**Palletizing robot arm with vacuum gripper**

**Who needs it and why**
- Cabinet factories lift finished panels off a roller conveyor onto pallets by hand. They need a floor-mounted robot arm with its own vacuum gripper.
- They run the machines themselves, two shifts a day, and pay for every repair.

**What it must do**
- Carry 120 kg at the tool flange, gripper included.
- Take smooth panels up to 40 kg, from 400 × 800 mm to 800 × 2,000 mm.
- Pick at 800 mm height, up to 2.5 m from the turning axis.
- Fill pallets lying 1.2 to 2.2 m from that axis, from a deck at 150 mm to a stack top at 1,800 mm.
- Swing at 130°/s through ±180°, and turn the load at 300°/s through ±360°.
- Move one panel every 8 seconds.
- Repeat positions within ±0.5 mm, and keep the flange level within 0.5° when stacking at full load.

**Limits**
- Foot on the floor: at most 1.2 × 1.2 m.
- Arm without its floor mount: at most 1,250 kg, for the site forklift.
- Air: 4.5 to 6 bar, at most 450 Nl/min.
- Supply: 400 V three-phase, through a separate control cabinet.
- Dry hall, 5 to 40 °C, wood dust.

**Safety and interfaces**
- Tool face to ISO 9409-1-125-6-M10; robot safety to ISO 10218-1.
- If electricity fails, the arm stays put and the panel stays held.

**Upkeep**
- Seals, hoses, leads and gripping surfaces are changed on site, with the arm still on its mount.

**Business**
- 300 a year, at a making cost of €25,000 without the cabinet.
- We weld, machine, cut and bend sheet, paint and assemble. Regular suppliers cover castings, forgings, mouldings, extrusions, gears, heat treatment, rubber and electronics.

---

**What the stack and the panel ask for**

1. **Work space.** The gripper's face lies 180 mm below the tool face, which is 182 mm below the wrist pivot. For stacking from 150 to 1,800 mm, that pivot must run from about 510 to 2,160 mm. I put the shoulder near the middle, at 1,295 mm, on a 680 mm pedestal.

2. **Loads.** The rated load weighs 120 × 9.81 = 1,180 N. An emergency stop, a full-speed swing and years of short cycles matter as much as the static load.

**Keeping the panel level without a motor**

3. **Four driven axes.** A gantry would need posts around the pallets and break the foot limit. A six-axis arm would need a tilt drive at the wrist to hold 1,180 N × 0.24 m = 280 N m, and would carry its mass at full reach. Panels only need to stay level, so two passive parallelograms do it. This also serves the cost target.

4. **Arm lengths.** The lower arm is 1,155 mm and the forearm 1,240 mm. With 155° between them they span 2,338 mm. The shoulder and wrist offsets add 240 mm each, giving 2.82 m.

5. **Links.** Load and wrist together turn the wrist with about 380 N m. With the forearm 20° above level, the upper link's lever shrinks to 102 mm, so it pulls 3.7 kN. An emergency stop roughly doubles that. Taper roller bearings in pairs, on 50 mm pins, carry the link pivots; shims under the caps set their preload.

**Holding the arm up**

6. **Shoulder.** At full stretch the load alone asks 1,180 N × 2.34 m = 2.76 kN m; the arm's own weight brings this to an estimated 7.2 kN m. The reducer is rated at 4.9. A larger drive would cost more and hold the weight with current all day. A nitrogen balancer pushes on a pin 165 mm from the axis instead: 175 bar on a 40 mm rod gives 22 kN, rising to 28 kN when shut, or up to 4.6 kN m. The drive then holds an estimated 3.1 kN m at most. It gives 35 N m × 159 × 0.8 = 4.45 kN m.

7. **Elbow.** A drive at the shoulder with a crank and rod would keep about 55 kg off the elbow, saving roughly 0.6 kN m at the shoulder. It would also add another linkage to make and grease. I put the drive in the elbow. Load and wrist ask 2.1 kN m with the forearm level, and its own weight about 0.5 more; the drive is rated at 3.0.

8. **Swing.** The harness must pass through the turning axis, so the J1 reducer is hollow and its motor stands 135 mm to the side. A 24:84 gear pair and the 36:1 reducer give 126:1. Inertia at full reach is about 2,000 kg m², so the 7.8 kN m peak reaches 130°/s in about 0.6 s. J1 and J2 share one motor type, which keeps cost and spares down.

9. **Tool turn.** A 9.5 N m motor and a 57:1 reducer give 410 N m, the reducer's rating. The drive would bring the largest panel's 15.5 kg m² to 300°/s in 0.2 s, but its grip carries only about 628 N × 0.27 m = 170 N m: a gentler ramp has to be worked out. All four motors stay below 3,000 rpm at full speed and have spring-applied brakes.

**Stopping after a full turn**

10. **J1 stop.** A fixed stop has width, so it would take away part of the ±180°. The turret pushes a trailing stop 160 mm along a trough instead, and the stop meets the trough's end at 182°. In a crash its steel tube folds at about 125 kN over 48 mm. That absorbs 6 kJ against an estimated 5.3 kJ, and only the stop is renewed. Polyurethane buffers end J2 and J3.

**Holding a panel that doesn't cover the gripper**

11. **Foam instead of cups.** A few large cups lose grip over a hole or an edge. Three foam-faced bars have 64, 64 and 36 cells of 16 mm. On a 400 mm wide panel the end rows are open, leaving 148 cells. At 0.5 bar they hold 148 × 201 mm² × 0.05 N/mm² = 1,490 N, 3.8 times the weight of 40 kg.

12. **Leakage.** A 1 mm hole above each cell limits an open one to about 7.5 l/min. Each bar has its own ejector and valve. The valves are open without current, so the ejectors keep sucking in a power failure.

13. **Uneven stacks.** Each bar hangs on two sprung rods with 25 mm of travel.

**Making it at 300 a year**

- **Nine arm pieces, from base to wrist:** ductile iron, sand cast and milled. This volume pays for patterns, and casting replaces many welds. The box walls are 14 mm in the lower arm and 11 mm in the forearm. Draft is 1.5° and machined faces have 4 mm of stock.
- **Pedestal:** welded S235 plate and a 480 × 12 mm tube. The top plate's threads and dowel holes are made after welding.
- **Pins and shafts:** turned 42CrMo4 with ground seats.
- **J1 gears:** 16MnCr5, hobbed and case-hardened, with ground bores.
- **Outer covers and small brackets:** laser-cut sheet, bent where needed.
- **Gripper:** both bar lengths share one 6063 extrusion; plates and caps are milled 6061.
- **Bought:** motors, reducers, balancer, bearings, seals, ejectors, valves, connectors, clamps, and the air bottle with its regulator, check valve and hand valve.

**Cables and hoses**

The harness coils on the base's smooth floor cover, rises through J1, follows the arm and ends at a bracket on the wrist. The stretch that J4 winds is a separate lead, plugged in at both ends, because it will wear first.

**Assembly and service**

1. Weld, paint and anchor the pedestal with twelve M20 studs.
2. On a stand, join base, J1 reducer, gear and turret; close the sump; add the stop and J1 motor.
3. Add the lower arm with its reducer, then the J2 motor and the empty balancer.
4. Add forearm, wrist, links and elbow plate; set the bearings.
5. Lay the harness through the open floor, then close the covers.
6. Lift the robot onto the pedestal, fit the gripper, connect the air and its bottle, grease, charge the balancer and zero the axes.

For the J1 seal, the floor cover comes down into the column. With the harness drawn clear, the sump cover leaves by a 360 × 220 mm manhole.

**Check against the brief**

The release waits for the braking distance of J2 and J3, which has to be measured, the sums, quotes and changes still owed, and the buyer's answers on seals, swing speed and power cuts.

| Target | Verdict |
|---|---|
| 120 kg | Met on static drive torque, with estimated arm masses: 3.1 of 4.45 kN m at J2, 2.6 of 3.0 at J3. Strength and fatigue life aren't shown: to be calculated before release |
| 2.5 m at conveyor height | Met: 2.81 m |
| Pallet zone | Met at all four corners; forearm 8° to 107° below level |
| Speeds and turning ranges | Partly met: motor speed (2,730 rpm at J1 and 2,850 at J4, of 3,000) and travel suffice, but a held panel swings at only 80°/s. Unless the buyer agrees to that, the gripper needs more cells |
| 40 kg panels | Met at rest. Missed in a full-speed swing at 2.5 m with the 0.6 s ramp: 515 N outward and 378 N along the swing make 639 N, and a friction of 0.5 holds 548 N. A 1.5 s ramp brings this to 537 N, a thin margin to be tested. With a panel held, the controller therefore keeps the swing to 80°/s with a 1 s ramp: 195 N and 140 N make 240 N, and the grip holds 2.3 times that. An emergency stop at J1's peak torque brakes harder. With gripper and panel, 65 kg at 2.5 m, the estimated inertia is only 1,450 kg m²: 7,800 / 1,450 × 2.5 m × 40 kg = 538 N and the 195 N make 572 N. The panel slips, so J1's braking torque has to be limited, then tested |
| 8 s cycle | An empty 180° swing takes 180/130 + 0.6 = 2.0 s, and a loaded one at 80°/s with the 1 s ramp about 3.3 s. That leaves 2.7 s to lift, lower and grip: to be tested |
| ±0.5 mm | To be tested |
| Level within 0.5° | Up to 0.27° estimated in the pallet zone; to be tested |
| Foot | Met: 1.0 × 1.0 m of 1.2 × 1.2 m; cables drop outside it |
| Arm mass | Met on estimate: 1,000 of 1,250 kg |
| Air | Flow met: 3 × 120 = 360 of 450 Nl/min; pressure open, see power failure |
| Supply | Met: 400 V motors, fed from the cabinet |
| Wood dust, 5 to 40 °C | Joints are sealed, the balancer's eyes and the gripper's guide rods are open: to be tested |
| Tool face | Met: six M10 on 125 mm, 80 H7 bore, 160 h8 rim |
| Safety standard | Not yet met: the safety-rated limits of J2 and J3, named below, can't be set before the braking distance is measured; the rest is to be tested |
| Power failure | Partly met: brakes of 3,100 / 159 = 20 N m at J2 and 2,600 / 145 = 18 N m at J3, still to be specified, hold the arm, but the hall's air alone would hold the panel only while it lasts. So a 50 l air bottle at 200 bar stands beside the cabinet and, like it, outside the model. Its regulator feeds the ejectors when the hall's pressure falls below 4.4 bar, and a check valve keeps this air from flowing back into the hall. The 9.7 m of hose take about 0.4 bar, which leaves 4.0 for ejectors that need 4 and nothing for valves and fittings: a wider hose is needed. The bottle has about 9,000 Nl to give, or 25 minutes at 360 Nl a minute. With the robot switched off, the ejectors would empty it as soon as the hall's air goes down. So a hand valve, where both supplies have joined, is shut after work, once no panel hangs; if it is left shut, the gripper can't pick at all. A longer cut still drops the panel: the buyer has to say if 25 minutes are enough; if not, more bottles are needed |
| On-site upkeep | Partly met: hoses, leads, foam and J1's lower seal are reached in place; missed for the reducers' own seals, the link pivots' inner ones and the motor seals of J2 and J3, which need the joints taken apart or their brakes off. Question to the buyer: may those wait for an overhaul? If not, I have to work out how to hold the arm on its mount while a joint is open; the model has nothing for that |
| €25,000 | Not costed: quotes are needed before release; castings, shared motors and passive levelling serve it |

**Weak spots that stay open, and what still has to be tested**

- Near the forearm's upper limit, above the pallet zone, flange tilt may reach 0.7°.
- Only the controller keeps the upper link from its dead centres.
- The J2 and J3 buffers take a slow overrun, not a full-speed crash. So the motors have safety-rated encoders, and the cabinet has safety-rated limits on the angle and speed of both axes and on the forearm's slope, which follows from the two angles. They are to stop the arm short of the buffers and the dead centres; the braking distance has to be measured before they can be set. The J1 stop needs a crush test.
- The coil in the base and the tool lead bend more tightly than is usual.
- There is no vacuum reservoir, so a burst hose or an empty bottle drops the panel. The fence gate's lock therefore springs shut and needs current to open. The controller gives it that only when neither the panel sensor nor a vacuum switch finds a panel. From inside, the gate opens by hand.
- The first castings from each pattern are X-rayed before they are machined.

design.py (build123d, millimetres) builds the pieces and their assembly, and ends with product, the parts list, where each made piece names the folder of its shop programs. Its other words: bodies: what moves as one, the first standing still; joins: how the copies of a body hold; joints: a tree, each at 0 in the pose drawn; stops: copies that meet at the end of a range; loops: pins that close a linkage; couples: gears, screws, belts and cables; followers: pushed along until they touch; springs: their two ends; order: each copy with the way it comes from, and how far; show: about six seconds of the product at work; stands: false if it is held, hung or bolted down; mounted: what a wall, door or bench holds; pushed: stays until it is moved on; yearly: how many are made in a year; spec: the ratings, loads, sizes and flows of such a product; drives: what moves each axis; tools: tool points with their payload; unit: two parts of one bought reducer or screw; harnesses: wires and cables with their ends, holds and runs, cut to length. Part 1 of 5:

FILE: design.py
"""Four-axis palletizing robot, 120 kg, on its pedestal, with a foam vacuum gripper for cabinet panels.

The arm's pieces are drawn with X along the link, Z across it and Y along the joint axes. Y = 0 is the plane through J1 and J4;
the levelling links are on the near side (+Y), the motors on the far side.
"""
import math
from collections import namedtuple
from contextlib import contextmanager
from functools import cache

from build123d import *


# ---------------------------------------------------------------- axes and pose
PEDESTAL_H, BASE_H = 680, 208
TURRET_Z = 945  # J1 output face above the floor
SHOULDER = (240, 350)  # J2, ahead of J1 and above that face
LOWER_ARM, FOREARM = 1155, 1240
WRIST_OUT, WRIST_DOWN = 240, 182  # from the wrist pivot to the tool face
REAR_LEVER, FRONT_LEVER = (-326, 146), (295, 216)  # short sides of the two levelling parallelograms
BASE_TURN = 90  # on its pedestal, the base has its back to +X
SWING, LEAN, DIP, TWIST = -68, 33, 35.5, -22  # J1 from the base's front, lower arm from upright, forearm below level, J4 from its zero
J1_LIMIT, J2_LIMITS, J3_LIMITS, J4_LIMIT = 180, (-40, 85), (25, 155), 360  # J3: the angle between the arms
OVERRUN = 3  # from a software limit to its buffer

DRAFT = 1.5
SLOPE = math.tan(math.radians(DRAFT))
STOCK = 4  # machining allowance of the castings
EDGE_BREAK = 0.4  # on the cut edges that a hand meets
PITCH = {3: 0.5, 4: 0.7, 5: 0.8, 6: 1, 8: 1.25, 10: 1.5, 12: 1.75, 16: 2, 20: 2.5}
CLEAR = {3: 3.4, 4: 4.5, 5: 5.5, 6: 6.6, 8: 9, 10: 11, 12: 13.5, 16: 17.5, 20: 22}
HEAD = {3: (5.5, 2.5), 4: (7, 3), 5: (8.5, 4), 6: (10, 5), 8: (13, 6), 10: (16, 8), 12: (18, 10), 16: (24, 14), 20: (30, 17)}  # ISO 4762: head, key
G14, G14_PITCH = 13.157, 1.337  # ISO 228 G1/4
ON_Z = (Align.CENTER, Align.CENTER, Align.MIN)


# ---------------------------------------------------------------- places
def near(x, y, z):
    """A face that looks to the near side."""
    return Pos(x, y, z) * Rot(-90, 0, 0)


def far(x, y, z):
    """A face that looks to the far side."""
    return Pos(x, y, z) * Rot(90, 0, 0)


def under(x, y, z):
    """A face that looks down."""
    return Pos(x, y, z) * Rot(180, 0, 0)


def facing(point, normal, x_dir):
    return Plane(point, x_dir=x_dir, z_dir=normal).location


def polar(radius, angle, centre=(0, 0)):
    return centre[0] + radius * math.cos(math.radians(angle)), centre[1] + radius * math.sin(math.radians(angle))


def on_rim(centre, radius, angle, y):
    """A face that looks outward from an axis along Y; the angle counts from X toward Z."""
    (x, z), (out_x, out_z) = polar(radius, angle, centre), polar(1, angle)
    return facing((x, y, z), (out_x, 0, out_z), (0, 1, 0))


def evenly(count, start=0.0):
    return tuple(start + 360 * k / count for k in range(count))


def ring(at, diameter, angles):
    """A bolt circle on the face at."""
    return [at * Rot(0, 0, angle) * Pos(diameter / 2, 0, 0) for angle in angles]


def grid(at, xs, ys):
    return [at * Pos(x, y, 0) for x in xs for y in ys]


def pair(span):
    return -span / 2, span / 2


def raised(places, height):
    return [at * Pos(0, 0, height) for at in places]


def behind(places, depth):
    """The same holes, where they come out at the back of a wall."""
    return [at * under(0, 0, -depth) for at in places]


def side(y):
    """The sketch plane (X, Z) at y."""
    return Plane.XZ.offset(-y)


# ---------------------------------------------------------------- features
def corners(points, least=0.0):
    """Anticlockwise: each corner, the ways in and out, its turn, and its radius as far as the sides have room for it."""
    if sum(a[0] * b[1] - a[1] * b[0] for a, b in zip(points, points[1:] + points[:1])) < 0:
        points = points[::-1]
    spots, n = [Vector(p[0], p[1]) for p in points], len(points)
    sides = [spots[k] - spots[k - 1] for k in range(n)]
    turns = [math.atan2(a.cross(b).Z, a.dot(b)) for a, b in zip(sides, sides[1:] + sides[:1])]
    radii = [max(p[2] if len(p) > 2 else 0, least * (turn > 0)) for p, turn in zip(points, turns)]
    needs = [radius * abs(math.tan(turn / 2)) for radius, turn in zip(radii, turns)]
    room = [0.98 * sides[k].length / (needs[k] + needs[k - 1] or 1e-9) for k in range(n)]
    return [(spots[k], sides[k].normalized(), sides[(k + 1) % n].normalized(), turns[k], radii[k] * min(1, room[k], room[(k + 1) % n])) for k in range(n)]


def outline(points, inset=0.0, least=0.0):
    """A face through corners (x, y) or (x, y, radius), set in all round by inset."""
    bends = []
    for spot, way_in, way_out, turn, radius in corners(points, least):
        left_in, left_out = Vector(-way_in.Y, way_in.X), Vector(-way_out.Y, way_out.X)
        middle, radius = (left_in + left_out).normalized(), math.copysign(radius, turn)
        centre = spot + middle * ((radius or inset) / math.cos(turn / 2))
        bends.append([centre - way * (radius - inset) for way in (left_in, middle, left_out)] if radius else [centre])
    edges = []
    for bend, following in zip(bends, bends[1:] + bends[:1]):
        edges += [Edge.make_three_point_arc(*bend)] if len(bend) == 3 else []
        edges.append(Edge.make_line(bend[-1], following[0]))
    return Face(Wire(edges))


def oblong(x0, x1, y0, y1, radius=0):
    return [(x0, y0, radius), (x1, y0, radius), (x1, y1, radius), (x0, y1, radius)]


def octagon(width, corner, radius=0):
    a, b = width / 2, width / 2 - corner
    return [(x, y, radius) for x, y in ((a, -b), (a, b), (b, a), (-b, a), (-a, b), (-a, -b), (-b, -a), (b, -a))]


def turned(profile, at=Location()):
    """A profile (radius, z), revolved about Z."""
    with BuildPart() as solid:
        revolve(Plane.XZ * outline(profile), Axis.Z)
    return at * solid.part


def prism(points, z0, z1, at=Location()):
    with BuildPart() as solid:
        extrude(Pos(0, 0, z0) * outline(points), z1 - z0, dir=(0, 0, 1))
    return at * solid.part


def mound(points, z0, z1, edge=0, at=Location()):
    """An outline at z0, drawn to z1 with the moulder's draft and rounded there."""
    inset = SLOPE * abs(z1 - z0)
    with BuildPart() as solid:
        loft([Pos(0, 0, z) * outline(points, by, inset + edge + 1) for z, by in ((z0, 0), (z1, inset))], ruled=True)
        if edge:
            fillet(solid.faces().sort_by(Axis.Z)[-1 if z1 > z0 else 0].edges(), edge)
    return at * solid.part


def slab(points, y0, y1, edge=0):
    """A drafted wall with the outline (X, Z) at y0, which narrows to y1."""
    return mound(points, -y0, -y1, edge, far(0, 0, 0))


def boss(centre, radius, y0, y1, parting, edge=3):
    """A cast boss along Y that narrows away from the parting."""
    widest = min(max(parting, y0), y1)
    flank = [(radius - SLOPE * abs(y - widest), y, edge * (y != widest)) for y in sorted({y0, widest, y1})]
    return turned([(0, y0), *flank, (0, y1)], near(centre[0], 0, centre[1]))


def cast_hole(centre, diameter, y0, y1, parting):
    """A hole that the two halves of the mould leave."""
    flank = [(diameter / 2 + 2 * SLOPE * abs(y - parting), y) for y in (y0, parting, y1)]
    return turned([(0, y0), *flank, (0, y1)], near(centre[0], 0, centre[1]))


def dish(points, floor, mouth, edge=4):
    """A cast recess with the outline (X, Z) at its mouth."""
    return slab(points, mouth, floor, edge)


def even(rows, count):
    """Rows at even steps, on curves that pass through the given ones and never overshoot them."""
    steps = [math.hypot(b[0] - a[0], max(abs(v - u) for u, v in zip(a[1:5], b[1:5]))) for a, b in zip(rows, rows[1:])]
    rates = [[(v - u) / h for u, v in zip(a, b)] for a, b, h in zip(rows, rows[1:], steps)]
    slopes = [rates[0], *([2 * p * q / (p + q) if p * q > 0 else 0 for p, q in zip(a, b)] for a, b in zip(rates, rates[1:])), rates[-1]]
    out = []
    for i in range(count):
        s, k = i * sum(steps) / (count - 1), 0
        while k < len(steps) - 1 and s > steps[k]:
            s, k = s - steps[k], k + 1
        t, h = s / steps[k], steps[k]
        out.append([(1 + 2 * t) * (1 - t) ** 2 * a + t * (1 - t) ** 2 * h * p + t * t * (3 - 2 * t) * b + t * t * (t - 1) * h * q
                    for a, b, p, q in zip(rows[k], rows[k + 1], slopes[k], slopes[k + 1])])
    return out


def flowing(rows, parting, count=30):
    """A box section that flows along X through rows (x, y0, y1, z0, z1, far radius, near radius), drafted from the parting."""
    rows, sections = even(rows, count), []
    for k, (x, y0, y1, z0, z1, r0, r1) in enumerate(rows):
        a, b = rows[max(k - 1, 0)], rows[min(k + 1, count - 1)]
        lean = SLOPE * math.hypot(1, max(abs(b[3] - a[3]), abs(b[4] - a[4])) / (b[0] - a[0]))
        widest = (y0 + y1) / 2 if parting is None else parting
        s0, s1 = lean * (widest - y0), lean * (y1 - widest)
        with BuildLine() as section:
            FilletPolyline((widest, z0), (y1, z0 + s1), (y1, z1 - s1), (widest, z1), radius=r1)
            FilletPolyline((widest, z1), (y0, z1 - s0), (y0, z0 + s0), (widest, z0), radius=r0)
        sections.append(Plane.YZ.offset(x) * section.wire())
    return Solid.make_loft(sections)


def inside(rows, wall):
    return [(x, y0 + wall, y1 - wall, z0 + wall, z1 - wall, max(r0 - wall, 8), max(r1 - wall, 8)) for x, y0, y1, z0, z1, r0, r1 in rows]


# What is machined: each place is a hole's mouth or a finished face, and its Z points out of the metal.
Cut = namedtuple("Cut", "kind places d depth pitch through cored", defaults=(0, False, 0))
LEAD_IN = 0.8


def faced(places, d, stock=STOCK, cored=0):
    return Cut("face", places, d, stock, cored=cored)


def flat(places, length, width, stock=STOCK):
    return Cut("flat", places, (length, width), stock)


def seat(places, d, depth, cored=0, through=False):
    """A bore to H7, with a lead-in."""
    return Cut("seat", places, d, depth, through=through, cored=cored)


def bored(places, d, depth):
    """A seat that is bored out of a drilled hole."""
    return seat(places, d, depth, d - 1)


def pocket(places, d, depth, cored=0, through=False):
    return Cut("pocket", places, d, depth, through=through, cored=cored)


def spotfaced(places, d, stock=STOCK):
    return pocket(raised(places, stock), d, stock)


def drilled(places, d, depth, through=True):
    return Cut("drill", places, d, depth, through=through)


def reamed(places, d, depth, through=False):
    return Cut("ream", places, d, depth, through=through)


def tapped(places, d, depth, through=False, pitch=0):
    return Cut("tap", places, d, depth, pitch or PITCH[d], through)


def pilot_drill(cut):
    """Diameter and depth of the hole that is drilled first."""
    if cut.kind == "tap":
        return round(cut.d - cut.pitch, 1), cut.depth + 2 * cut.pitch
    return (round(cut.d - (0.1 if cut.d < 13 else 0.5), 1), cut.depth + 1) if cut.kind == "ream" else (cut.d, cut.depth)


def cutter(cut):
    """The metal that a cut takes away, at one place."""
    if cut.kind == "flat":
        return prism(oblong(*pair(cut.d[0]), *pair(cut.d[1])), 0, cut.depth + 1)
    r, floor = cut.d / 2, -cut.depth - 0.5 * cut.through
    if cut.kind == "face":
        return turned([(0, 0), (r, 0), (r, cut.depth + 1), (0, cut.depth + 1)])
    mouth = [(r, -LEAD_IN), (r + LEAD_IN, 0), (0, 0)] if cut.kind == "seat" else [(r, 0.5), (0, 0.5)]
    if cut.through or cut.kind in ("seat", "pocket"):
        return turned([(0, floor), (r, floor), *mouth])
    d, depth = pilot_drill(cut)
    wall = [(d / 2, -depth), (d / 2, floor), (r, floor)] if cut.kind == "tap" else [(r, -depth)]
    return turned([(0, -depth - 0.3 * d), *wall, *mouth])


def machine(cuts):
    """Takes the cuts out of the part that is being built."""
    add([at * tool for cut in cuts.values() for tool in [cutter(cut)] for at in cut.places], mode=Mode.SUBTRACT)


# ---------------------------------------------------------------- bought drives and bearings
Motor = namedtuple("Motor", "flange spigot circle screw shaft reach key length")
BIG_MOTOR = Motor(180, 114.3, 200, 12, 35, 79, 10, 300)  # J1 and J2
ELBOW_MOTOR = BIG_MOTOR._replace(length=235)
WRIST_MOTOR = Motor(130, 110, 145, 8, 22, 55, 6, 190)
MOTOR_FLANGE_T, MOTOR_SPIGOT_H, MOTOR_COLLAR = 16, 4, 6

# Heights count from the seating face of the case's flange toward the carrier's output face.
Reducer = namedtuple("Reducer", "outer pilot pilot_h flange_h body_h case_circle case_angles case_screw carrier output_h carrier_circle carrier_angles carrier_screw dowel_angle dowel")
J1_CRANKS = evenly(3, 15)  # a post with six screws stands opposite each crankshaft
J1_POSTS = tuple(crank + 180 + 15 * (k - 2.5) for crank in J1_CRANKS for k in range(6))
J1_REDUCER = Reducer(404, 350, 40, 37, 49, 378, evenly(16, 7.25) + evenly(16, 15.25), 12, 336, 57, 264, J1_POSTS, 16, J1_CRANKS[0], "Reducer dowel")
J2_REDUCER = Reducer(325, 272, 30, 38, 73, 300, evenly(20, 9), 12, 250, 83, 206, evenly(12), 16, 15, "Reducer dowel")
J3_REDUCER = Reducer(264, 222, 35, 30, 54, 244, evenly(16, 11.25), 10, 204, 65, 170, evenly(12, 15), 12, 0, "Reducer dowel")
J4_REDUCER = Reducer(170, 140, 18, 18, 35, 156, evenly(16, 11.25), 6, 116, 40, 100, evenly(12, 15), 8, 0, "Wrist dowel")
CARRIER_PILOT = 4
ROUND_DOWELS = {"Base dowel": (12, 30), "Bracket dowel": (10, 30)}
# Beside a pilot or a round dowel, a second fit only clocks the piece: it is a diamond pin, whose hole may lie 0.22 nearer to the first or further from it
DIAMOND_DOWELS = {"Gear dowel": (8, 24), "Tool dowel": (10, 20), "Reducer dowel": (10, 24), "Wrist dowel": (6, 16),
                  "Base diamond dowel": ROUND_DOWELS["Base dowel"], "Bracket diamond dowel": ROUND_DOWELS["Bracket dowel"]}
DOWELS, DIAMOND_PLAY, DIAMOND_PRESS = ROUND_DOWELS | DIAMOND_DOWELS, 0.1, 0.03
MASTER_PIN = 8  # with J1 at -90 degrees and the other axes at zero, a gauge pin goes through each link into the next

Bearing = namedtuple("Bearing", "bore outer width cup land")  # taper roller bearing, and the diameter its seal runs on
LINK_BEARING = Bearing(50, 72, 15, 12, 55)  # 32910
ELBOW_BEARING = Bearing(90, 125, 23, 18, 100)  # 32918
SEAL_W, SEAL_ROOM, CUP_PRESS = 7, 8, 0.05
# Each motor comes with a lip seal in its spigot, open toward the grease, which runs on the rotor's collar; by the size of the shaft
MOTOR_SEALS = {motor.shaft: Bearing(motor.shaft, outer, SEAL_W, SEAL_W, motor.shaft + 7) for motor, outer in ((BIG_MOTOR, 62), (WRIST_MOTOR, 43))}
EYE_R, EYE_W, LUG_W, PIVOT_GAP = 45, 56, 36, 4  # an eye holds the bearings, a lug the pin
CAP_D, CAP_CIRCLE, ELBOW_CAP_D, ELBOW_CAP_CIRCLE, CAP_T, CAP_SPIGOT = 82, 37, 132, 72, 7, 20


def motor_holes(at, motor):
    return ring(at, motor.circle, evenly(4, 45))


def case_holes(at, reducer):
    return ring(at, reducer.case_circle, reducer.case_angles)


def carrier_holes(at, reducer):
    return ring(at, reducer.carrier_circle, reducer.carrier_angles)


def case_dowel(at, reducer):
    return ring(at, reducer.case_circle, (180,))


def carrier_dowel(at, reducer):
    """at is the carrier's output face."""
    return ring(at, reducer.carrier_circle, (reducer.dowel_angle,))


def dowel_hole(places, reducer):
    """One dowel clocks each case and each carrier to its link"""
    diameter, length = DOWELS[reducer.dowel]
    return reamed(places, diameter, length / 2 + 1)


def eye_cuts(name, centre, y0, y1, bearing=LINK_BEARING, radius=EYE_R):
    """Two bearing seats with a shoulder between them."""
    x, z = centre
    mouths, cored = [near(x, y1, z), far(x, y0, z)], bearing.outer - 16
    return {f"{name} faces": faced(mouths, 2 * radius + 2, cored=cored),
            f"{name} shoulder": pocket(mouths, bearing.outer - 6, (y1 - y0) / 2, cored, through=True),
            f"{name} bearing seats": seat(mouths, bearing.outer - CUP_PRESS, bearing.width + SEAL_ROOM, cored)}


def lug_cuts(name, centre, y0, radius=EYE_R):
    """A bore for a link pin."""
    x, z = centre
    return {f"{name} faces": faced([near(x, y0 + LUG_W, z), far(x, y0, z)], 2 * radius + 2, cored=40),
            f"{name} bore": seat([far(x, y0, z)], LINK_BEARING.bore, LUG_W, 40, through=True)}


# ---------------------------------------------------------------- base
BASE_W, BASE_RELIEF, BASE_FLANGE, BASE_FLOOR, BASE_NECK_R = 600, 8, 33, 30, 203
BOX_Y, BOX_ROOT, BOX_W, BOX_H, BOX_WALL, BOX_WINDOW = -500, -287, 350, 190, 20, (276, 116)  # connector box at the back
BED_W, BED_H, BED_Y0, BED_Y1 = 320, 196, -308, -207  # the bed of the J1 stop joins it to the bell
BATTERY_Y, BATTERY_W, BATTERY_H, BATTERY_WINDOW, BATTERY_SIDE = 292, 240, 138, (160, 60), Rot(0, 0, -90)  # battery room on the right
BOX_FACE, BATTERY_FACE = far(0, BOX_Y, 102), BATTERY_SIDE * near(0, BATTERY_Y, 86)
BASE_BOLTS = grid(Location(), pair(504), pair(360)) + grid(Location(), pair(370), pair(504))
BASE_DOWELS = ring(Location(), 698, evenly(2, 38))
BASE_SEAT = BASE_FLANGE - 2
BASE_EYES = grid(Pos(0, 0, BASE_SEAT), pair(512), pair(490))
BOX_SCREWS, BATTERY_SCREWS = grid(BOX_FACE, pair(294) + pair(98), pair(136)), grid(BATTERY_FACE, pair(190), pair(60))
EARTH_SEAT = BOX_FACE * Pos(125, 44, -30)  # just inside the connector box's window
# The J1 reducer stands in a sump, whose cover and the carrier's screws are reached through the base's floor
SUMP_Z, SUMP_LEDGE, SUMP_BORE, SUMP_D, FLOOR_OPENING = 134, 20, 294, 334, 390
FLOOR_COVER_D, FLOOR_SINK = 436, 4  # the cover's seat is milled with the feet; its screws end 5 above them
SUMP_SEAT, FLOOR_SEAT = under(0, 0, SUMP_Z), under(0, 0, BASE_RELIEF + FLOOR_SINK)
SUMP_SCREWS, FLOOR_SCREWS = ring(SUMP_SEAT, 316, evenly(12, 15)), ring(FLOOR_SEAT, 416, evenly(6))
J1_DRAIN = Rot(0, 0, 85) * facing((BASE_NECK_R + 1.5, 0, SUMP_Z + SUMP_LEDGE + 5), (1, 0, 0), (0, 1, 0))
# The turret's dog pushes a trailing stop along a greased trough, from wherever it lies, at 35 degrees to it at most. J1 passes 180 degrees either way, and at 182 the stop meets the trough's end.
# In a crash its tube folds at about 125 kN over 48, and takes 6 kJ; at full load, speed and reach the arm and its drive bring 5.3. It is then renewed
STOP_TUBE_D, STOP_TUBE_WALL, STOP_TUBE_L, STOP_PLATE_T, STOP_W, STOP_H, STOP_TRAVEL = 42.4, 3.2, 70, 12, 62, 52, 160
TROUGH, TROUGH_L, TROUGH_W, TROUGH_H, TROUGH_RELIEF = Pos(0, -250, 202), STOP_TUBE_L + 2 * STOP_PLATE_T + STOP_TRAVEL, STOP_W + 1, STOP_H + 1, 8
STOP_TOP, LIP_TOP, DOG_WAY_R = TROUGH.position.Z + TROUGH_H, 219, 268  # the dog sweeps over the trough's low inner lip
KEEPER_AT = Pos(0, -293, STOP_TOP)
KEEPER_SCREWS = grid(KEEPER_AT, (-100, 0, 100), (0,))
J1_MASTER_R, J2_MASTER_Y = 250, 2
TRUNK_D, SLEEVE_D, CONDUIT_D = 27, 22, 30  # the harness through J1, in its sleeve up to the elbow, and in its corrugated conduit beyond


def clamp_holes(places, bundle):
    """The two screws of each clamp; its bundle runs along X."""
    return [hole for at in places for hole in grid(at, (0,), pair(bundle + 15))]


BASE_CUTS = {
    "clamping holes": drilled(raised(grid(Location(), pair(560), pair(280)) + grid(Location(), pair(280), (280,)), BASE_FLANGE), 7, BASE_FLANGE - BASE_RELIEF),
    "feet": flat(grid(under(0, 0, 0), pair(460), pair(460)), 134, 134),
    "reducer face": faced([Pos(0, 0, BASE_H)], 2 * BASE_NECK_R + 6, cored=340),
    "reducer seat": seat([Pos(0, 0, BASE_H)], J1_REDUCER.pilot, J1_REDUCER.pilot_h + 2, 340),
    "reducer threads": tapped(case_holes(Pos(0, 0, BASE_H), J1_REDUCER), 12, 27),
    "reducer dowel hole": dowel_hole(case_dowel(Pos(0, 0, BASE_H), J1_REDUCER), J1_REDUCER),
    "sump face": pocket(raised([SUMP_SEAT], STOCK), SUMP_D + 2, STOCK, SUMP_BORE - 10),
    "sump bore": seat([SUMP_SEAT], SUMP_BORE, SUMP_LEDGE, SUMP_BORE - 10, through=True),
    "sump threads": tapped(SUMP_SCREWS, 6, 12),
    "floor cover seat": pocket(raised([FLOOR_SEAT], FLOOR_SINK), FLOOR_COVER_D + 4, FLOOR_SINK, FLOOR_OPENING),
    "floor cover threads": tapped(FLOOR_SCREWS, 5, 12),
    "keeper face": flat([TROUGH * Pos(0, 0, TROUGH_H)], BED_W, 120),
    "keeper threads": tapped(KEEPER_SCREWS, 6, 12),
    "mastering hole": reamed([BATTERY_SIDE * Pos(0, J1_MASTER_R, BATTERY_H)], MASTER_PIN, 12),
    "bolt seats": spotfaced(raised(BASE_BOLTS, BASE_SEAT) + BASE_EYES, 40, 2),
    "bolt holes": drilled(raised(BASE_BOLTS, BASE_SEAT), CLEAR[20], BASE_SEAT),
    "eye threads": tapped(BASE_EYES, 16, BASE_SEAT, through=True),
    "dowel holes": reamed(behind(BASE_DOWELS, 0), 12, 17),
    "connector plate threads": tapped(BOX_SCREWS, 6, 14),
    "battery cover threads": tapped(BATTERY_SCREWS, 6, 14),
    "drain thread": tapped([J1_DRAIN], 10, 12, pitch=1),
    "drain": drilled([J1_DRAIN], 9, 36),
    "earth thread": tapped([EARTH_SEAT], 6, 14),
}


def bell(levels):
    """A loft from a square with round corners to a circle, through levels (z, width, corner radius)."""
    with BuildPart() as solid:
        for z, width, radius in levels:
            with BuildSketch(Plane.XY.offset(z)):
                RectangleRounded(width, width, radius)
        loft()
    return solid.part


def mirrored(half):
    """The corners of an outline that is symmetric about Y."""
    return half + [(-x, y, radius) for x, y, radius in half[::-1]]


def trough_rim():
    """The cutter runs on into both ends, to clear the corners of the stop."""
    x, y, relief = TROUGH_L / 2, TROUGH_W / 2, TROUGH_RELIEF
    corner = [(x, y - 2 * relief, 0), (x + relief, y - 2 * relief, relief - 0.5), (x + relief, y, relief - 0.5)]
    return mirrored([(a, -b, radius) for a, b, radius in corner[::-1]] + corner)


def stop_block():
    """It is cast with its trough, and with the way for the turret's dog."""
    with BuildPart() as block:
        loft([Pos(0, 0, z) * outline(oblong(*pair(BED_W - narrower), BED_Y0 + by, BED_Y1 - by, 6)) for z, narrower, by in ((BED_H - 30, 10, 0), (STOP_TOP + STOCK - 1, 22, 3))], ruled=True)
        add(turned([(0, LIP_TOP), (DOG_WAY_R, LIP_TOP, 3), (DOG_WAY_R + 1.5, LIP_TOP + 50), (0, LIP_TOP + 50)]), mode=Mode.SUBTRACT)
        add(mound(oblong(*pair(TROUGH_L - 6), *pair(TROUGH_W - 6), 8), TROUGH_H + STOCK + 1, STOCK, 3, TROUGH), mode=Mode.SUBTRACT)
    return block.part


@cache
def base_skin():
    with BuildPart() as skin:
        add(mound(oblong(*pair(BASE_W), *pair(BASE_W), 50), BASE_RELIEF, BASE_FLANGE, 4))
        add([mound(oblong(-65, 65, -65, 65, 45), BASE_RELIEF, -STOCK, at=at) for at in grid(Location(), pair(460), pair(460))])
        add(bell([(BASE_FLANGE - 4, 510, 205), (80, 478, 208), (125, 432, 202), (165, 380, 186)]))
        add(turned([(0, 20), (BASE_NECK_R + 4, 20), (BASE_NECK_R, BASE_H + STOCK), (0, BASE_H + STOCK)]))
        add(mound(mirrored([(BED_W / 2, BED_Y0 - 6, 12), (BED_W / 2, BED_Y1 + 12, 30), (120, -135, 12)]), BASE_RELIEF, BED_H, 6))
        add([stop_block(), mound(oblong(*pair(BOX_W), BOX_Y - 18, BOX_ROOT, 12), BASE_RELIEF, BOX_H, 6)])
        add(mound(oblong(*pair(BATTERY_W), 120, BATTERY_Y + 6, 12), 20, BATTERY_H, 6, BATTERY_SIDE))
        add([prism(oblong(*pair(width + 20), -120, reach), 0, 20, at) for at, width, reach in ((BOX_FACE, BOX_W, 120), (BATTERY_FACE, BATTERY_W, 50))], mode=Mode.SUBTRACT)
    return skin.part


@cache
def base_room():
    opening, bore = FLOOR_OPENING / 2, SUMP_BORE / 2 - 5
    box, bed = BOX_W / 2 - BOX_WALL, BED_W / 2 - BOX_WALL - 4
    with BuildPart() as room:
        add(prism(mirrored([(box, BOX_Y + 24, 10), (box, BOX_ROOT - 44, 10), (bed, BOX_ROOT - 24, 10), (bed, BED_Y1 + 6, 20), (86, -124, 10)]), BASE_FLOOR + 2, BOX_H - 14))
        add(turned(oblong(0, BASE_NECK_R, SUMP_Z - STOCK, BASE_H)), mode=Mode.SUBTRACT)
        add(prism(oblong(-13, 40, -13, 40, 6), -26, 0, EARTH_SEAT), mode=Mode.SUBTRACT)
        add(turned([(0, -60), (opening - 3, -60), (opening, BASE_RELIEF), (opening, BASE_FLOOR, 8), (232, BASE_FLOOR, 12), (214, 82, 150), (176, SUMP_Z - STOCK, 10), (bore, SUMP_Z - STOCK),
                    (bore, SUMP_Z + SUMP_LEDGE), (170, SUMP_Z + SUMP_LEDGE), (170, BASE_H + STOCK), (167, BASE_H + 60), (0, BASE_H + 60)]))
        add(prism(oblong(*pair(BOX_WINDOW[0]), *pair(BOX_WINDOW[1]), 12), -26, 20, BOX_FACE))
        add(prism(oblong(*pair(BATTERY_WINDOW[0]), *pair(BATTERY_WINDOW[1]), 12), -150, 20, BATTERY_FACE))
    return room.part


def make_base():
    with BuildPart() as base:
        add(base_skin())
        add([base_room(), prism(trough_rim(), 0, TROUGH_H + STOCK + 1, TROUGH)], mode=Mode.SUBTRACT)
        machine(BASE_CUTS)
    return base.part


# ---------------------------------------------------------------- turret, from the J1 output face
MODULE, PINION_TEETH, GEAR_TEETH, BACKLASH = 2.5, 24, 84, 0.08
J1_MOTOR_ANGLE, J1_MOTOR_Z = 255, 115
J1_MOTOR_XY = polar(MODULE * (PINION_TEETH + GEAR_TEETH) / 2, J1_MOTOR_ANGLE)
J1_MOTOR_SEAT = Pos(*J1_MOTOR_XY, J1_MOTOR_Z) * Rot(0, 0, 270)
GEAR_Z, GEAR_W, GEAR_ROOM_R, GEAR_ROOF, TURRET_DECK, TURRET_CROWN = 37, 28, 113, 74, 50, 94
TUBE_D, TUBE_BORE = 70, 62
FOOT_Y = -12  # the lower arm's face on the J2 reducer
CHEEK_Y = FOOT_Y - J2_REDUCER.output_h + CARRIER_PILOT
CHEEK_T, CHEEK_SINK = 72, 17
CHEEK_BACK_Y = CHEEK_Y - CHEEK_T
J2_MOTOR_SEAT = far(SHOULDER[0], CHEEK_BACK_Y, SHOULDER[1]) * Rot(0, 0, -90)
FORK_Y0, FORK_Y1, FORK_FACE = 72, 168, 205  # the gap for the balancer's eyes, and the seat of its pins' heads
WALL_Y, CROSS_X, HORN_X = 44, 65, 6  # far face of the middle wall, back of the cross wall, and back of the horn on it
DOG_Z, DOG_W, DOG_R0, DOG_R1 = -42, 48, 210, 262
SHELF_Y, CRADLE_R, BLEND, POCKET_FLOOR = -8, 169, 22, -30  # the cradle under the J2 reducer
CHEEK_POCKETS = [[(204, 84, 8), (222, 60, 8), (246, 70, 40), (308, 136, 40), (312, 158, 8), (280, 158, 8)],
                 [(90, 106, 8), (140, 106, 8), (110, 140, 20), (116, 200, 20), (90, 232, 8)], [(120, 48, 10), (186, 48, 10), (156, 86, 10), (128, 82, 10)]]
SIDE_Y0, SIDE_Y1, SIDE_TOP = 182, 215, 300  # the near cheek
ANCHOR = (-262, 205)  # the balancer's rear pin
BALANCER_PIN, BALANCER_HEAD, BALANCER_CIRCLE, BALANCER_PIN_L = 40, 84, 62, 142
BALANCER_Y, BALANCER_EYE_W = 120, 52
BRACKET_FOOT = 22
BRACKET_SCREWS = grid(Pos(0, 199, SIDE_TOP), (-222, -186, -150, -114), (0,))
BRACKET_DOWELS = grid(Pos(0, 162, SIDE_TOP), (-205, -110), (0,))
DRUM_R, CHEEK_R, ANCHOR_R, BRACKET_PAD = 199, 140, 43, oblong(-244, -88, 144, 213, 8)
GUARD_PAD, CONDUIT_WINDOW = oblong(-125, 45, 90, 164, 8), oblong(-92, -2, 100, 154, 20)
CHEEK_CLAMP = near(22, SIDE_Y1 + 1, 127)
GUARD_SEAT = near(-108, SIDE_Y1 + 1, 127)
GUARD_SCREWS = grid(GUARD_SEAT, (0,), pair(38))
RISER_CLAMP = far(0, WALL_Y, 286) * Rot(0, 0, 90)
J2_OUTPUT = far(SHOULDER[0], FOOT_Y - J2_REDUCER.output_h, SHOULDER[1])
# Two pads on the lower arm meet the J2 buffers: 4 MPa with the arm let down on one, 15 at the drive's peak
Buffer = namedtuple("Buffer", "length width height holes")
J2_BUFFER, J2_BUFFER_LEVER, J2_BUFFER_Y, REAR_PAD, FRONT_PAD = Buffer(76, 60, 36, 44), 185, 32, 70, -70
J2_PADS = [facing((J2_BUFFER_LEVER, J2_BUFFER_Y, REAR_PAD), (0, 0, 1), (0, 1, 0)), facing((FRONT_PAD, J2_BUFFER_Y, -J2_BUFFER_LEVER), (-1, 0, 0), (0, 1, 0))]
J2_BUFFERS = [Pos(SHOULDER[0], 0, SHOULDER[1]) * Rot(0, limit + overrun - 90, 0) * pad * under(0, 0, J2_BUFFER.height) for limit, overrun, pad in zip(J2_LIMITS, (-OVERRUN, OVERRUN), J2_PADS)]
J1_PORTS = [Pos(x, y, TURRET_CROWN) for x, y in ((-85, 0), (50, -24), (0, 100))]  # grease inlet, vent (open while greasing), and a plug over the gear's teeth
J2_NIPPLE = near(SHOULDER[0], 0, SHOULDER[1]) * Rot(0, 0, -75) * facing((152, 0, CHEEK_Y - 14), (1, 0, 0), (0, 1, 0))


def pin_screws(at):
    return ring(at, BALANCER_CIRCLE, evenly(3, 60))


def buffer_holes(seats, buffer):
    return [hole for at in seats for hole in grid(at, pair(buffer.holes), (0,))]


def seat_edge(at, width):
    """The two corners (X, Z) of a seat that lies along Y."""
    return [(corner.position.X, corner.position.Z, 3) for corner in grid(at, (0,), pair(width))]


def fork_bosses(centre):
    """They guide one of the balancer's eyes."""
    return [boss(centre, 36, FORK_Y0 - 6, BALANCER_Y - BALANCER_EYE_W / 2 - 1.5, 0), boss(centre, 36, BALANCER_Y + BALANCER_EYE_W / 2 + 1.5, FORK_Y1 + 3, 200)]


TURRET_CUTS = {
    "clamping holes": drilled([far(x, POCKET_FLOOR, z) for x, z in ((236, 92), (262, 116), (286, 140))] + [near(-48, FORK_Y0, 286), near(20, FORK_Y0, 245)], 7, 29),
    "underside": faced([under(0, 0, -CARRIER_PILOT)], 410, cored=2 * GEAR_ROOM_R),
    "carrier seat": seat([under(0, 0, -CARRIER_PILOT)], J1_REDUCER.carrier, CARRIER_PILOT, 2 * GEAR_ROOM_R),
    "tube shoulder": pocket([under(0, 0, GEAR_ROOF - 2 - STOCK)], 88, STOCK, 60),
    "tube bore": seat([under(0, 0, GEAR_ROOF - 2)], TUBE_D, TURRET_CROWN - GEAR_ROOF + 2, 60, through=True),
    "carrier threads": tapped(behind(carrier_holes(Location(), J1_REDUCER), 0), 16, 28),
    "carrier dowel hole": dowel_hole(behind(carrier_dowel(Location(), J1_REDUCER), 0), J1_REDUCER),
    "J1 motor face": flat([J1_MOTOR_SEAT], 186, 186),
    "J1 motor seat": seat([J1_MOTOR_SEAT], BIG_MOTOR.spigot, 5, 76),
    "J1 motor threads": tapped(motor_holes(J1_MOTOR_SEAT, BIG_MOTOR), 12, 23),
    "J1 port threads": tapped(J1_PORTS, 10, TURRET_CROWN - GEAR_ROOF, True, 1),
    "bracket face": flat([Pos(-165, 180, SIDE_TOP)], 190, 90),
    "bracket threads": tapped(BRACKET_SCREWS, 12, 27),
    "bracket dowel holes": reamed(BRACKET_DOWELS, 10, 15),
    "cheek faces": faced([near(SHOULDER[0], CHEEK_Y, SHOULDER[1]), J2_MOTOR_SEAT], 284, cored=90),
    "J2 carrier seat": seat([near(SHOULDER[0], CHEEK_Y, SHOULDER[1])], J2_REDUCER.carrier, CARRIER_PILOT, 90),
    "J2 dowel hole": dowel_hole(behind(carrier_dowel(J2_OUTPUT, J2_REDUCER), 0), J2_REDUCER),
    "J2 motor seat": seat([J2_MOTOR_SEAT], BIG_MOTOR.spigot, 5, 90),
    "J2 motor threads": tapped(motor_holes(J2_MOTOR_SEAT, BIG_MOTOR), 12, 23),
    "J2 carrier screw seats": pocket(carrier_holes(J2_MOTOR_SEAT, J2_REDUCER), 26, CHEEK_SINK),
    "J2 carrier screw holes": drilled(carrier_holes(J2_MOTOR_SEAT, J2_REDUCER), CLEAR[16], CHEEK_T),
    "J2 nipple thread": tapped([J2_NIPPLE], 10, 10, pitch=1),
    "J2 grease way": drilled([J2_NIPPLE], 9, 103),
    "anchor face": spotfaced([near(ANCHOR[0], FORK_FACE, ANCHOR[1])], BALANCER_HEAD + 4, 11),
    "anchor bore": seat([near(ANCHOR[0], FORK_FACE, ANCHOR[1])], BALANCER_PIN, BALANCER_PIN_L + 2),
    "anchor threads": tapped(pin_screws(near(ANCHOR[0], FORK_FACE, ANCHOR[1])), 6, 15),
    "guard pad": flat([near(-40, SIDE_Y1 + 1, 127)], 176, 84),
    "guard and clamp threads": tapped(GUARD_SCREWS + clamp_holes([CHEEK_CLAMP], SLEEVE_D), 6, 14),
    "lifting threads": tapped(grid(near(-150, SIDE_Y1, 247), pair(36), (0,)), 12, 20),
    "riser clamp threads": tapped(clamp_holes([RISER_CLAMP], TRUNK_D), 6, 14),
    "buffer threads": tapped(buffer_holes(J2_BUFFERS, J2_BUFFER), 8, 14),
    "J1 mastering hole": reamed([Pos(J1_MASTER_R, 0, 22)], MASTER_PIN, 22 - DOG_Z, True),
    "J2 mastering hole": reamed([on_rim(SHOULDER, SHOULDER[0] - HORN_X, 180, J2_MASTER_Y)], MASTER_PIN, 66, True),
}


@cache
def turret_skin():
    x, z = SHOULDER
    with BuildPart() as skin:
        # the drum, with its rim and the crown over the centre gear
        add(turned([(0, -CARRIER_PILOT - STOCK), (DRUM_R, -CARRIER_PILOT - STOCK), (DRUM_R, 12, 6), (192, 26, 30), (211, 66, 20), (211, 84, 5), (188, 84, 5), (176, TURRET_DECK, 8),
                    (131, TURRET_DECK, 2), (129, TURRET_CROWN, 12), (0, TURRET_CROWN)]))
        add(prism(oblong(-91, 91, -91, 91, 36), TURRET_DECK - 4, J1_MOTOR_Z + STOCK, Pos(*J1_MOTOR_XY)))
        # the lug with its gusset, and the dog that meets the J1 stop
        add([prism(oblong(150, DOG_R1, -36, 36, 12), -2, 22), prism(oblong(DOG_R0, DOG_R1, *pair(DOG_W), 5), DOG_Z, 0), prism([(176, 20), (244, 20), (190, 68), (176, 68)], -34, 34, far(0, 0, 0))])
        # the cradle, which boxes the far cheek in under the J2 reducer, and the cross wall, which ties it to the middle wall and carries both buffers
        (rear_low, rear_high), (front_low, front_high) = (seat_edge(at, J2_BUFFER.width + 2) for at in J2_BUFFERS)
        add(prism([(CROSS_X, 46, 4), (172, 14, 4), (258, 48, 60), (328, 126, 60), (346, 206), (200, 298), (CROSS_X, 298, 6)], -SHELF_Y, 20 - CHEEK_Y, far(0, 0, 0)))
        add(prism([(CROSS_X, 46), (140, 46), front_low, front_high, (140, 300), (72, 372, 6), rear_low, rear_high, (HORN_X, 426, 6), (HORN_X, 335, 30), (CROSS_X, 270, 40)], 1 - FORK_Y0, -SHELF_Y, far(0, 0, 0)))
        add([turned([(0, CHEEK_Y - 3), (CRADLE_R, CHEEK_Y - 3, BLEND), (CRADLE_R, 100), (0, 100)], near(x, 0, z)),
             prism(oblong(CHEEK_Y - 3, SHELF_Y + 40, -CRADLE_R, 0, BLEND), 0, 150, facing((x, 0, z), (1, 0, 0), (0, 1, 0)))], mode=Mode.SUBTRACT)
        # the far cheek, which carries J2, and its pockets, one from the near side and three from the far
        add(slab([(CROSS_X - 1, 30, 10), (140, 8, 30), (262, 44, 60), (338, 128, 120), (*polar(158, -12, SHOULDER), 140), (x + 100, z + 60, 20), (x - 120, z + 80, 20), (CROSS_X + 3, z - 40, 200)],
                 CHEEK_Y - 2, CHEEK_BACK_Y + 4, 6))
        add(boss(SHOULDER, 152, CHEEK_BACK_Y + 2, CHEEK_Y - 1, 0, 8))
        add(boss(SHOULDER, CHEEK_R, CHEEK_BACK_Y - STOCK, CHEEK_Y + STOCK, 0))
        add(dish([(122, 157, 8), (189, 98, 12), (252, 157, 8)], CHEEK_BACK_Y + 30, SHELF_Y + 1, 6), mode=Mode.SUBTRACT)
        add([dish(rim, POCKET_FLOOR, CHEEK_BACK_Y - 14, 6) for rim in CHEEK_POCKETS], mode=Mode.SUBTRACT)
        # the middle wall, with the balancer's far lug
        add(slab([(-178, 40, 5), (104, 40, 5), (108, 190, 30), (70, 250, 50), (56, 380, 6), (26, 410, 6), (-4, 307, 40), (-215, 298, 40), (-326, 205, 36), (-240, 130, 60)], WALL_Y, FORK_Y0, 4))
        # the near cheek, with the bracket's pad and the balancer's near lug
        add(slab([(-228, 70, 24), (150, 70, 8), (62, 176, 150), (-40, 258, 120), (-84, SIDE_TOP - 2, 8), (-246, SIDE_TOP - 2, 8), (-228, 250, 40)], SIDE_Y0, SIDE_Y1, 5))
        add(prism([(-226, 186), (-226, 150, 20), (-170, 100), (-128, 152, 10), (-60, 186)], 71, 92))
        add(prism([(60, 186), (128, 152), (140, 186)], 71, 83))
        add(prism(BRACKET_PAD, SIDE_TOP - 26, SIDE_TOP + STOCK))
        add(slab([(-205, 92, 6), (-205, 292, 6), (-238, 292, 10), (-262, 262, 30), (-342, 203, 36), (-262, 146, 40), (-250, 92, 14)], FORK_Y1, FORK_FACE - 2, 4))
        add(boss(ANCHOR, ANCHOR_R, 190, FORK_FACE + STOCK, 0))
        add(fork_bosses(ANCHOR))
        add(slab(GUARD_PAD, SIDE_Y1 - 6, SIDE_Y1 + 1 + STOCK))
        # the conduit's way out
        add(prism(oblong(-165, -75, 100, 180, 30), -80, -40, far(0, 0, 0)), mode=Mode.SUBTRACT)
        add(slab(CONDUIT_WINDOW, SIDE_Y1 + 10, SIDE_Y0 - 1), mode=Mode.SUBTRACT)
    return skin.part


@cache
def turret_rooms():
    """The room of the J1 gears, and the grease chamber round the J2 motor's shaft."""
    with BuildPart() as gears:
        add(turned([(0, -20), (GEAR_ROOM_R, -20), (GEAR_ROOM_R, GEAR_ROOF, 4), (42, GEAR_ROOF), (42, GEAR_ROOF - 2 - STOCK), (30, GEAR_ROOF - 2 - STOCK), (30, 110), (0, 110)]))
        add(turned([(0, 18), (38, 18, 4), (38, 130), (0, 130)], Pos(*J1_MOTOR_XY)))
    back, front = CHEEK_BACK_Y + 20, CHEEK_Y - 22
    return gears.part, turned([(0, back - 60), (49, back - 60), (50, back, 4), (84, back, 12), (84, front, 12), (50, front, 4), (50, front + 40), (0, front + 40)], near(SHOULDER[0], 0, SHOULDER[1]))


def make_turret():
    with BuildPart() as turret:
        add(turret_skin())
        add(turret_rooms(), mode=Mode.SUBTRACT)
        machine(TURRET_CUTS)
    return turret.part


# ---------------------------------------------------------------- link bracket, in the turret's frame
LINK_Y = 212  # middle plane of both levelling links
LUG_Y = LINK_Y - EYE_W / 2 - PIVOT_GAP - LUG_W
REAR_PIVOT = (SHOULDER[0] + REAR_LEVER[0], SHOULDER[1] + REAR_LEVER[1])
BRACKET_PARTING = LUG_Y + LUG_W / 2
BRACKET_CUTS = {
    "sole": flat([under(-165, 180, SIDE_TOP)], 190, 90, STOCK + 1),
    "screw holes": drilled(behind(BRACKET_SCREWS, 0), CLEAR[12], BRACKET_FOOT + 2),
    "dowel holes": reamed(behind(BRACKET_DOWELS, 0), 10, 16),
    "screw seats": spotfaced(raised(BRACKET_SCREWS, BRACKET_FOOT - 2), 22),
    **lug_cuts("pin", REAR_PIVOT, LUG_Y),
}


@cache
def bracket_skin():
    x, z = REAR_PIVOT
    frame = [(-226, SIDE_TOP + 2, 5), (-90, SIDE_TOP + 2, 5), (-76, 390, 200), (x + 38, z - 12, 5), (x - 32, z + 26, 5), (-190, 420, 200)]
    window = [(-172, SIDE_TOP + 28, 5), (-126, SIDE_TOP + 28, 5), (-116, 450, 5)]
    with BuildPart() as skin:
        for face, toe in ((LUG_Y + 2, LUG_Y), (LUG_Y + LUG_W - 2, 213)):
            add(slab(frame, BRACKET_PARTING, face, 4))
            add(slab(oblong(-242, -86, SIDE_TOP - STOCK - 1, SIDE_TOP + BRACKET_FOOT + 1, 4), BRACKET_PARTING, toe))
            add(slab(window, face, BRACKET_PARTING), mode=Mode.SUBTRACT)
        add(boss(REAR_PIVOT, EYE_R, LUG_Y - STOCK, LUG_Y + LUG_W + STOCK, BRACKET_PARTING))
        add(cast_hole(REAR_PIVOT, 40, LUG_Y - 6, LUG_Y + LUG_W + 6, BRACKET_PARTING), mode=Mode.SUBTRACT)
    return skin.part


def make_link_bracket():
    with BuildPart() as bracket:
        add(bracket_skin())
        machine(BRACKET_CUTS)
    return bracket.part


# ---------------------------------------------------------------- lower arm, from J2
LOWER_PARTING, LOWER_WALL = 172, 14
LOWER_ROWS = [(-62, 22, 200, -186, -128, 14, 14), (-38, 18, 202, -216, -66, 18, 18), (15, 16, 203, -228, 0, 24, 20), (80, 14, 203, -203, 46, 30, 22),
              (150, 12, 203, -188, 58, 36, 24), (260, 26, 203, -183, 48, 40, 26), (400, 56, 202, -178, 43, 40, 26), (560, 78, 201, -174, 42, 38, 26),
              (780, 92, 200, -169, 46, 36, 25), (885, 106, 198, -164, 60, 32, 23), (960, 108, 196, -160, 80, 26, 20), (1015, 108, 193, -156, 95, 22, 18),
              (1090, 108, 190, -147, 108, 16, 14), (1160, 108, 188, -130, 112, 12, 12)]
CRANK, CRANK_R = (0, -165), 48  # the balancer's pin, and the boss under its head
FOOT_R, FOOT_FACE = 163, 43
HEAD_R, HEAD_FACE, HEAD_FLOOR = 136, 192, 176
HUB_FACE = 64  # the forearm's face on the J3 reducer
HEAD_Y = HUB_FACE + J3_REDUCER.output_h - CARRIER_PILOT
ELBOW_FLANGE_D, ELBOW_FLANGE_T, ELBOW_SPIGOT = 200, 14, 60
ARM_PLATES = [near(215, 205, -74), near(880, 205, -74)]
ARM_PLATE, ARM_PAD, ARM_CLAMP_SPAN = (120, 68, 3), oblong(-61, 61, -35, 35, 8), 56
ARM_CLAMPS = [clamp for at in ARM_PLATES for clamp in grid(at, pair(ARM_CLAMP_SPAN), (0,))]
CORE_PLUG, CORE_PLUG_D = near(550, 199, -72), 60
FOOT_DRAIN = near(62, FOOT_FACE - 3, 72)
J3_OUTPUT, HEAD_RECESS, HEAD_RECESS_Y = near(LOWER_ARM, HEAD_Y + CARRIER_PILOT, 0), 230, 107
FOLDED, SQUARE, OPENED = (Pos(LOWER_ARM, 0, 0) * Rot(0, 180 - angle, 0) for angle in (J3_LIMITS[0] - OVERRUN, 90, J3_LIMITS[1] + OVERRUN))  # the forearm on its buffers, and at its zero
ELBOW_BUFFER = Buffer(62, 36, 27, 40)
ELBOW_BUFFERS = [Pos(x, 55, z) * Rot(180 + DRAFT, 0, 0) * Pos(0, -31, 0) for x, z in ((215, -49), (-174, 44))]
J3_MASTER, LEDGE_Y = polar(160, 250), 68

LOWER_CUTS = {
    "clamping holes": drilled([near(330, 203, -67), near(740, 201, -67), near(770, 201, -67)], 7, 18),
    "foot face": faced([far(0, FOOT_Y, 0)], 2 * FOOT_R + 4, cored=262),
    "J2 case seat": seat([far(0, FOOT_Y, 0)], J2_REDUCER.pilot, J2_REDUCER.pilot_h + 1, 260),
    "J2 case threads": tapped(case_holes(far(0, FOOT_Y, 0), J2_REDUCER), 12, 26),
    "J2 dowel hole": dowel_hole(case_dowel(far(0, FOOT_Y, 0), J2_REDUCER), J2_REDUCER),
    "mastering holes": reamed([on_rim((0, 0), FOOT_R + 0.5, 90, J2_MASTER_Y), SQUARE * far(J3_MASTER[0], LEDGE_Y, J3_MASTER[1])], MASTER_PIN, 12),
    "crank face": faced([near(CRANK[0], FORK_FACE, CRANK[1])], 100),
    "crank pilot hole": drilled([near(CRANK[0], FORK_FACE + STOCK, CRANK[1])], BALANCER_PIN - 1, BALANCER_PIN_L + 8, through=False),
    "crank bore": bored([near(CRANK[0], FORK_FACE, CRANK[1])], BALANCER_PIN, BALANCER_PIN_L + 2),
    "crank threads": tapped(pin_screws(near(CRANK[0], FORK_FACE, CRANK[1])), 6, 15),
    "drain seat": spotfaced([FOOT_DRAIN], 22, 3),
    "drain thread": tapped([FOOT_DRAIN], 10, 17, True, 1),
    "head face": pocket([far(LOWER_ARM, HEAD_RECESS_Y, 0)], HEAD_RECESS, HEAD_Y - HEAD_RECESS_Y, 50),
    "J3 dowel hole": dowel_hole(behind(carrier_dowel(J3_OUTPUT, J3_REDUCER), 0), J3_REDUCER),
    "J3 carrier seat": seat([far(LOWER_ARM, HEAD_Y, 0)], J3_REDUCER.carrier, CARRIER_PILOT, 50),
    "shaft flange seat": pocket([near(LOWER_ARM, HEAD_FLOOR + STOCK, 0)], ELBOW_FLANGE_D + 6, STOCK, 50),
    "shaft spigot bore": seat([near(LOWER_ARM, HEAD_FLOOR, 0)], ELBOW_SPIGOT, HEAD_FLOOR - HEAD_Y, 50, through=True),
    "J3 carrier screw holes": drilled(carrier_holes(near(LOWER_ARM, HEAD_FLOOR, 0), J3_REDUCER), CLEAR[12], HEAD_FLOOR - HEAD_Y),
    "harness pads": flat(ARM_PLATES, 126, 74),
    "clamp threads": tapped(clamp_holes(ARM_CLAMPS, SLEEVE_D), 6, 11),
    "core plug seat": pocket(raised([CORE_PLUG], STOCK), 76, STOCK, 50),
    "core plug bore": pocket([CORE_PLUG], CORE_PLUG_D, LOWER_WALL + 1, 50, through=True),
    "accessory threads": tapped([near(680, 201, -4), near(720, 201, -30)], 10, 17, through=True),
}


@cache
def lower_arm_skin():
    with BuildPart() as skin:
        add(flowing(LOWER_ROWS, LOWER_PARTING, 40))
        add(boss(CRANK, 68, 10, 198, LOWER_PARTING, 12))
        add(boss(CRANK, CRANK_R, 180, FORK_FACE + STOCK, LOWER_PARTING))
        # the fork for the balancer, and the window in its near cheek
        add(prism(oblong(-200, 150, FORK_Y0, FORK_Y1, 30), -300, 200), mode=Mode.SUBTRACT)
        add(slab([(-14, -92, 18), (66, -118, 60), (124, -76, 60), (128, 16, 24), (40, -16, 110)], 215, FORK_Y1 - 12), mode=Mode.SUBTRACT)
        add(fork_bosses(CRANK))
        add([slab(oblong(J2_BUFFER_LEVER - 60, J2_BUFFER_LEVER + 36, 10, REAR_PAD + 1, 6), FORK_Y0, -6, 3), slab(oblong(FRONT_PAD - 1, -10, -J2_BUFFER_LEVER - 33, -140, 6), FORK_Y0, -4, 3)])
        # the foot on the J2 reducer
        add(boss((0, 0), FOOT_R + 1, FOOT_Y - STOCK, FOOT_FACE, FOOT_FACE - 10, 6))
        add(slab([(20, -150, 8), (210, -150, 30), (235, 20, 30), (160, 62, 90), (96, 128, 30), (20, 140, 8)], FOOT_FACE - 2, FOOT_Y + 8, 6))
        add(turned([(0, FOOT_Y - 6), (132, FOOT_Y - 6), (130, FOOT_Y + 36, 4), (0, FOOT_Y + 36)], near(0, 0, 0)), mode=Mode.SUBTRACT)
        # the head on the J3 reducer, and the ledges that the forearm's buffers meet
        add(boss((LOWER_ARM, 0), HEAD_R, HEAD_RECESS_Y, HEAD_FACE, LOWER_PARTING, 5))
        add(boss((LOWER_ARM, 0), HEAD_RECESS / 2 - 3, HEAD_RECESS_Y - 2, HEAD_Y - STOCK, 0), mode=Mode.SUBTRACT)
        add(turned([(0, HEAD_FLOOR + STOCK), (120, HEAD_FLOOR + STOCK, 5), (124, 200), (0, 200)], near(LOWER_ARM, 0, 0)), mode=Mode.SUBTRACT)
        add(cast_hole((LOWER_ARM, 0), 50, HEAD_Y - 6, 190, LOWER_PARTING), mode=Mode.SUBTRACT)
        add([at * slab(ledge, LOWER_PARTING, LEDGE_Y, 4) for at, ledge in ((FOLDED, oblong(185, 251, -109, -73, 8)), (OPENED, oblong(-206, -137, -23, 20, 8)))])
        add([mound(ARM_PAD, -14, STOCK, at=at) for at in ARM_PLATES])
    return skin.part


@cache
def lower_arm_room():
    with BuildPart() as room:
        add(flowing(inside(LOWER_ROWS[4:12], LOWER_WALL), None, 16))
        add(prism(oblong(0, 166, -300, 300), -300, 300), mode=Mode.SUBTRACT)
        add(boss((550, -72), 26, 160, 245, 160, 0))
        add([slab(oblong(x - 45, x + 45, -98, -36, 28), 150, y) for x, y in ((330, -10), (740, 40))])  # core windows
    return room.part


def make_lower_arm():
    with BuildPart() as arm:
        add(lower_arm_skin())
        add(lower_arm_room(), mode=Mode.SUBTRACT)
        machine(LOWER_CUTS)
    return arm.part


# ---------------------------------------------------------------- forearm, from J3
FORE_WALL, FORE_PAD_R = 11, 34
FORE_ROWS = [(x, -half, half, z0, z1, 18, 18) for x, half, z0, z1 in (
    (0, 60, -130, 131), (130, 60, -117, 135), (230, 60, -98, 134), (350, 60, -76, 128), (480, 59, -58, 120), (730, 57, -42, 103), (930, 55, -37, 85),
    (1160, 53, -47, 64), (FOREARM, 52, -57, 57))]
HUB_R, HUB_BACK, HUB_FLOOR, NOSE_R, NOSE_HALF = 137, -64, HUB_FACE - 65, 61, 56
J3_MOTOR_SEAT = far(0, HUB_FLOOR, 0)
HATCH, HATCH_SIZE, HATCH_PAD, HATCH_OPENING = near(332, 63, 22), (98, 46), oblong(-57, 57, -31, 31, 8), oblong(-33, 33, -17, 17, 8)
HATCH_SCREWS = grid(HATCH, pair(84), (0,))
FORE_CLAMPS = [far(205, -63, 62) * Rot(0, 0, -45), far(985, -57, 18) * Rot(0, 0, -35)]
FORE_WINDOWS = [(400, 30), (830, 27)]  # the conduit's ways in and out
HUB_PORTS = [on_rim((0, 0), HUB_R - 0.5, angle, HUB_FLOOR + 23) for angle in (213.75, 123.75)]
FORE_CUTS = {
    "clamping holes": drilled([near(160, 60, 100), far(160, -60, 100), near(455, 60, 28), near(875, 60, 28)], 7, 18),
    "hub face": faced([near(0, HUB_FACE, 0)], 2 * HUB_R, cored=210),
    "J3 case seat": seat([near(0, HUB_FACE, 0)], J3_REDUCER.pilot, J3_REDUCER.pilot_h + 1, 210),
    "J3 case threads": tapped(case_holes(near(0, HUB_FACE, 0), J3_REDUCER), 10, 24),
    "J3 dowel hole": dowel_hole(case_dowel(near(0, HUB_FACE, 0), J3_REDUCER), J3_REDUCER),
    "mastering hole": reamed([near(J3_MASTER[0], 60, J3_MASTER[1])], MASTER_PIN, 66, True),
    "J3 motor face": pocket(raised([J3_MOTOR_SEAT], STOCK), 232, STOCK, 90),
    "J3 motor seat": seat([J3_MOTOR_SEAT], ELBOW_MOTOR.spigot, 5, 90),
    "J3 motor threads": tapped(motor_holes(J3_MOTOR_SEAT, ELBOW_MOTOR), 12, 17),
    "grease port threads": tapped(HUB_PORTS, 10, 12, pitch=1),
    "grease ways": drilled(HUB_PORTS, 6, 56),
    "hatch pad": flat([HATCH], 120, 68),
    "hatch threads": tapped(HATCH_SCREWS, 5, 15, through=True),
    "clamp pads": faced(FORE_CLAMPS, 72),
    "clamp threads": tapped(clamp_holes(FORE_CLAMPS[:1], SLEEVE_D) + clamp_holes(FORE_CLAMPS[1:], CONDUIT_D), 6, 17, through=True),
    "buffer threads": tapped(buffer_holes(ELBOW_BUFFERS, ELBOW_BUFFER), 8, 13),
    **eye_cuts("wrist pivot", (FOREARM, 0), -NOSE_HALF, NOSE_HALF, radius=NOSE_R),
}


@cache
def forearm_skin():
    with BuildPart() as skin:
        add(flowing(FORE_ROWS, 0))
        add(boss((0, 0), HUB_R, HUB_BACK, HUB_FACE + STOCK, 0, 4))
        add(boss((FOREARM, 0), NOSE_R, -NOSE_HALF - STOCK, NOSE_HALF + STOCK, 0))
        add(cast_hole((FOREARM, 0), 56, -60, 60, 0), mode=Mode.SUBTRACT)
        add(mound(HATCH_PAD, -10, STOCK, at=HATCH))
        add([turned([(0, -10), (FORE_PAD_R + 1, -10), (FORE_PAD_R, STOCK), (0, STOCK)], at) for at in FORE_CLAMPS])
        add(slab(oblong(182, 248, -49, 26, 6), 55, 104, 3))
        add(dish(oblong(198, 232, -26, 14, 6), 70, 106), mode=Mode.SUBTRACT)
        # the lug of the second buffer, and the ear for the mastering pin
        add([slab(oblong(-210, -139, 42.56, 80, 6), 0, 104, 3), *(slab([(-208, 44, 6), (-120, 44, 6), (-70, 110, 6), (-208, 78, 6)], 0, y, 3) for y in (60, -6))])
        add([boss(J3_MASTER, 15, -6, 60, 0), boss([0.88 * v for v in J3_MASTER], 16, -5, 59, 0)])
    return skin.part
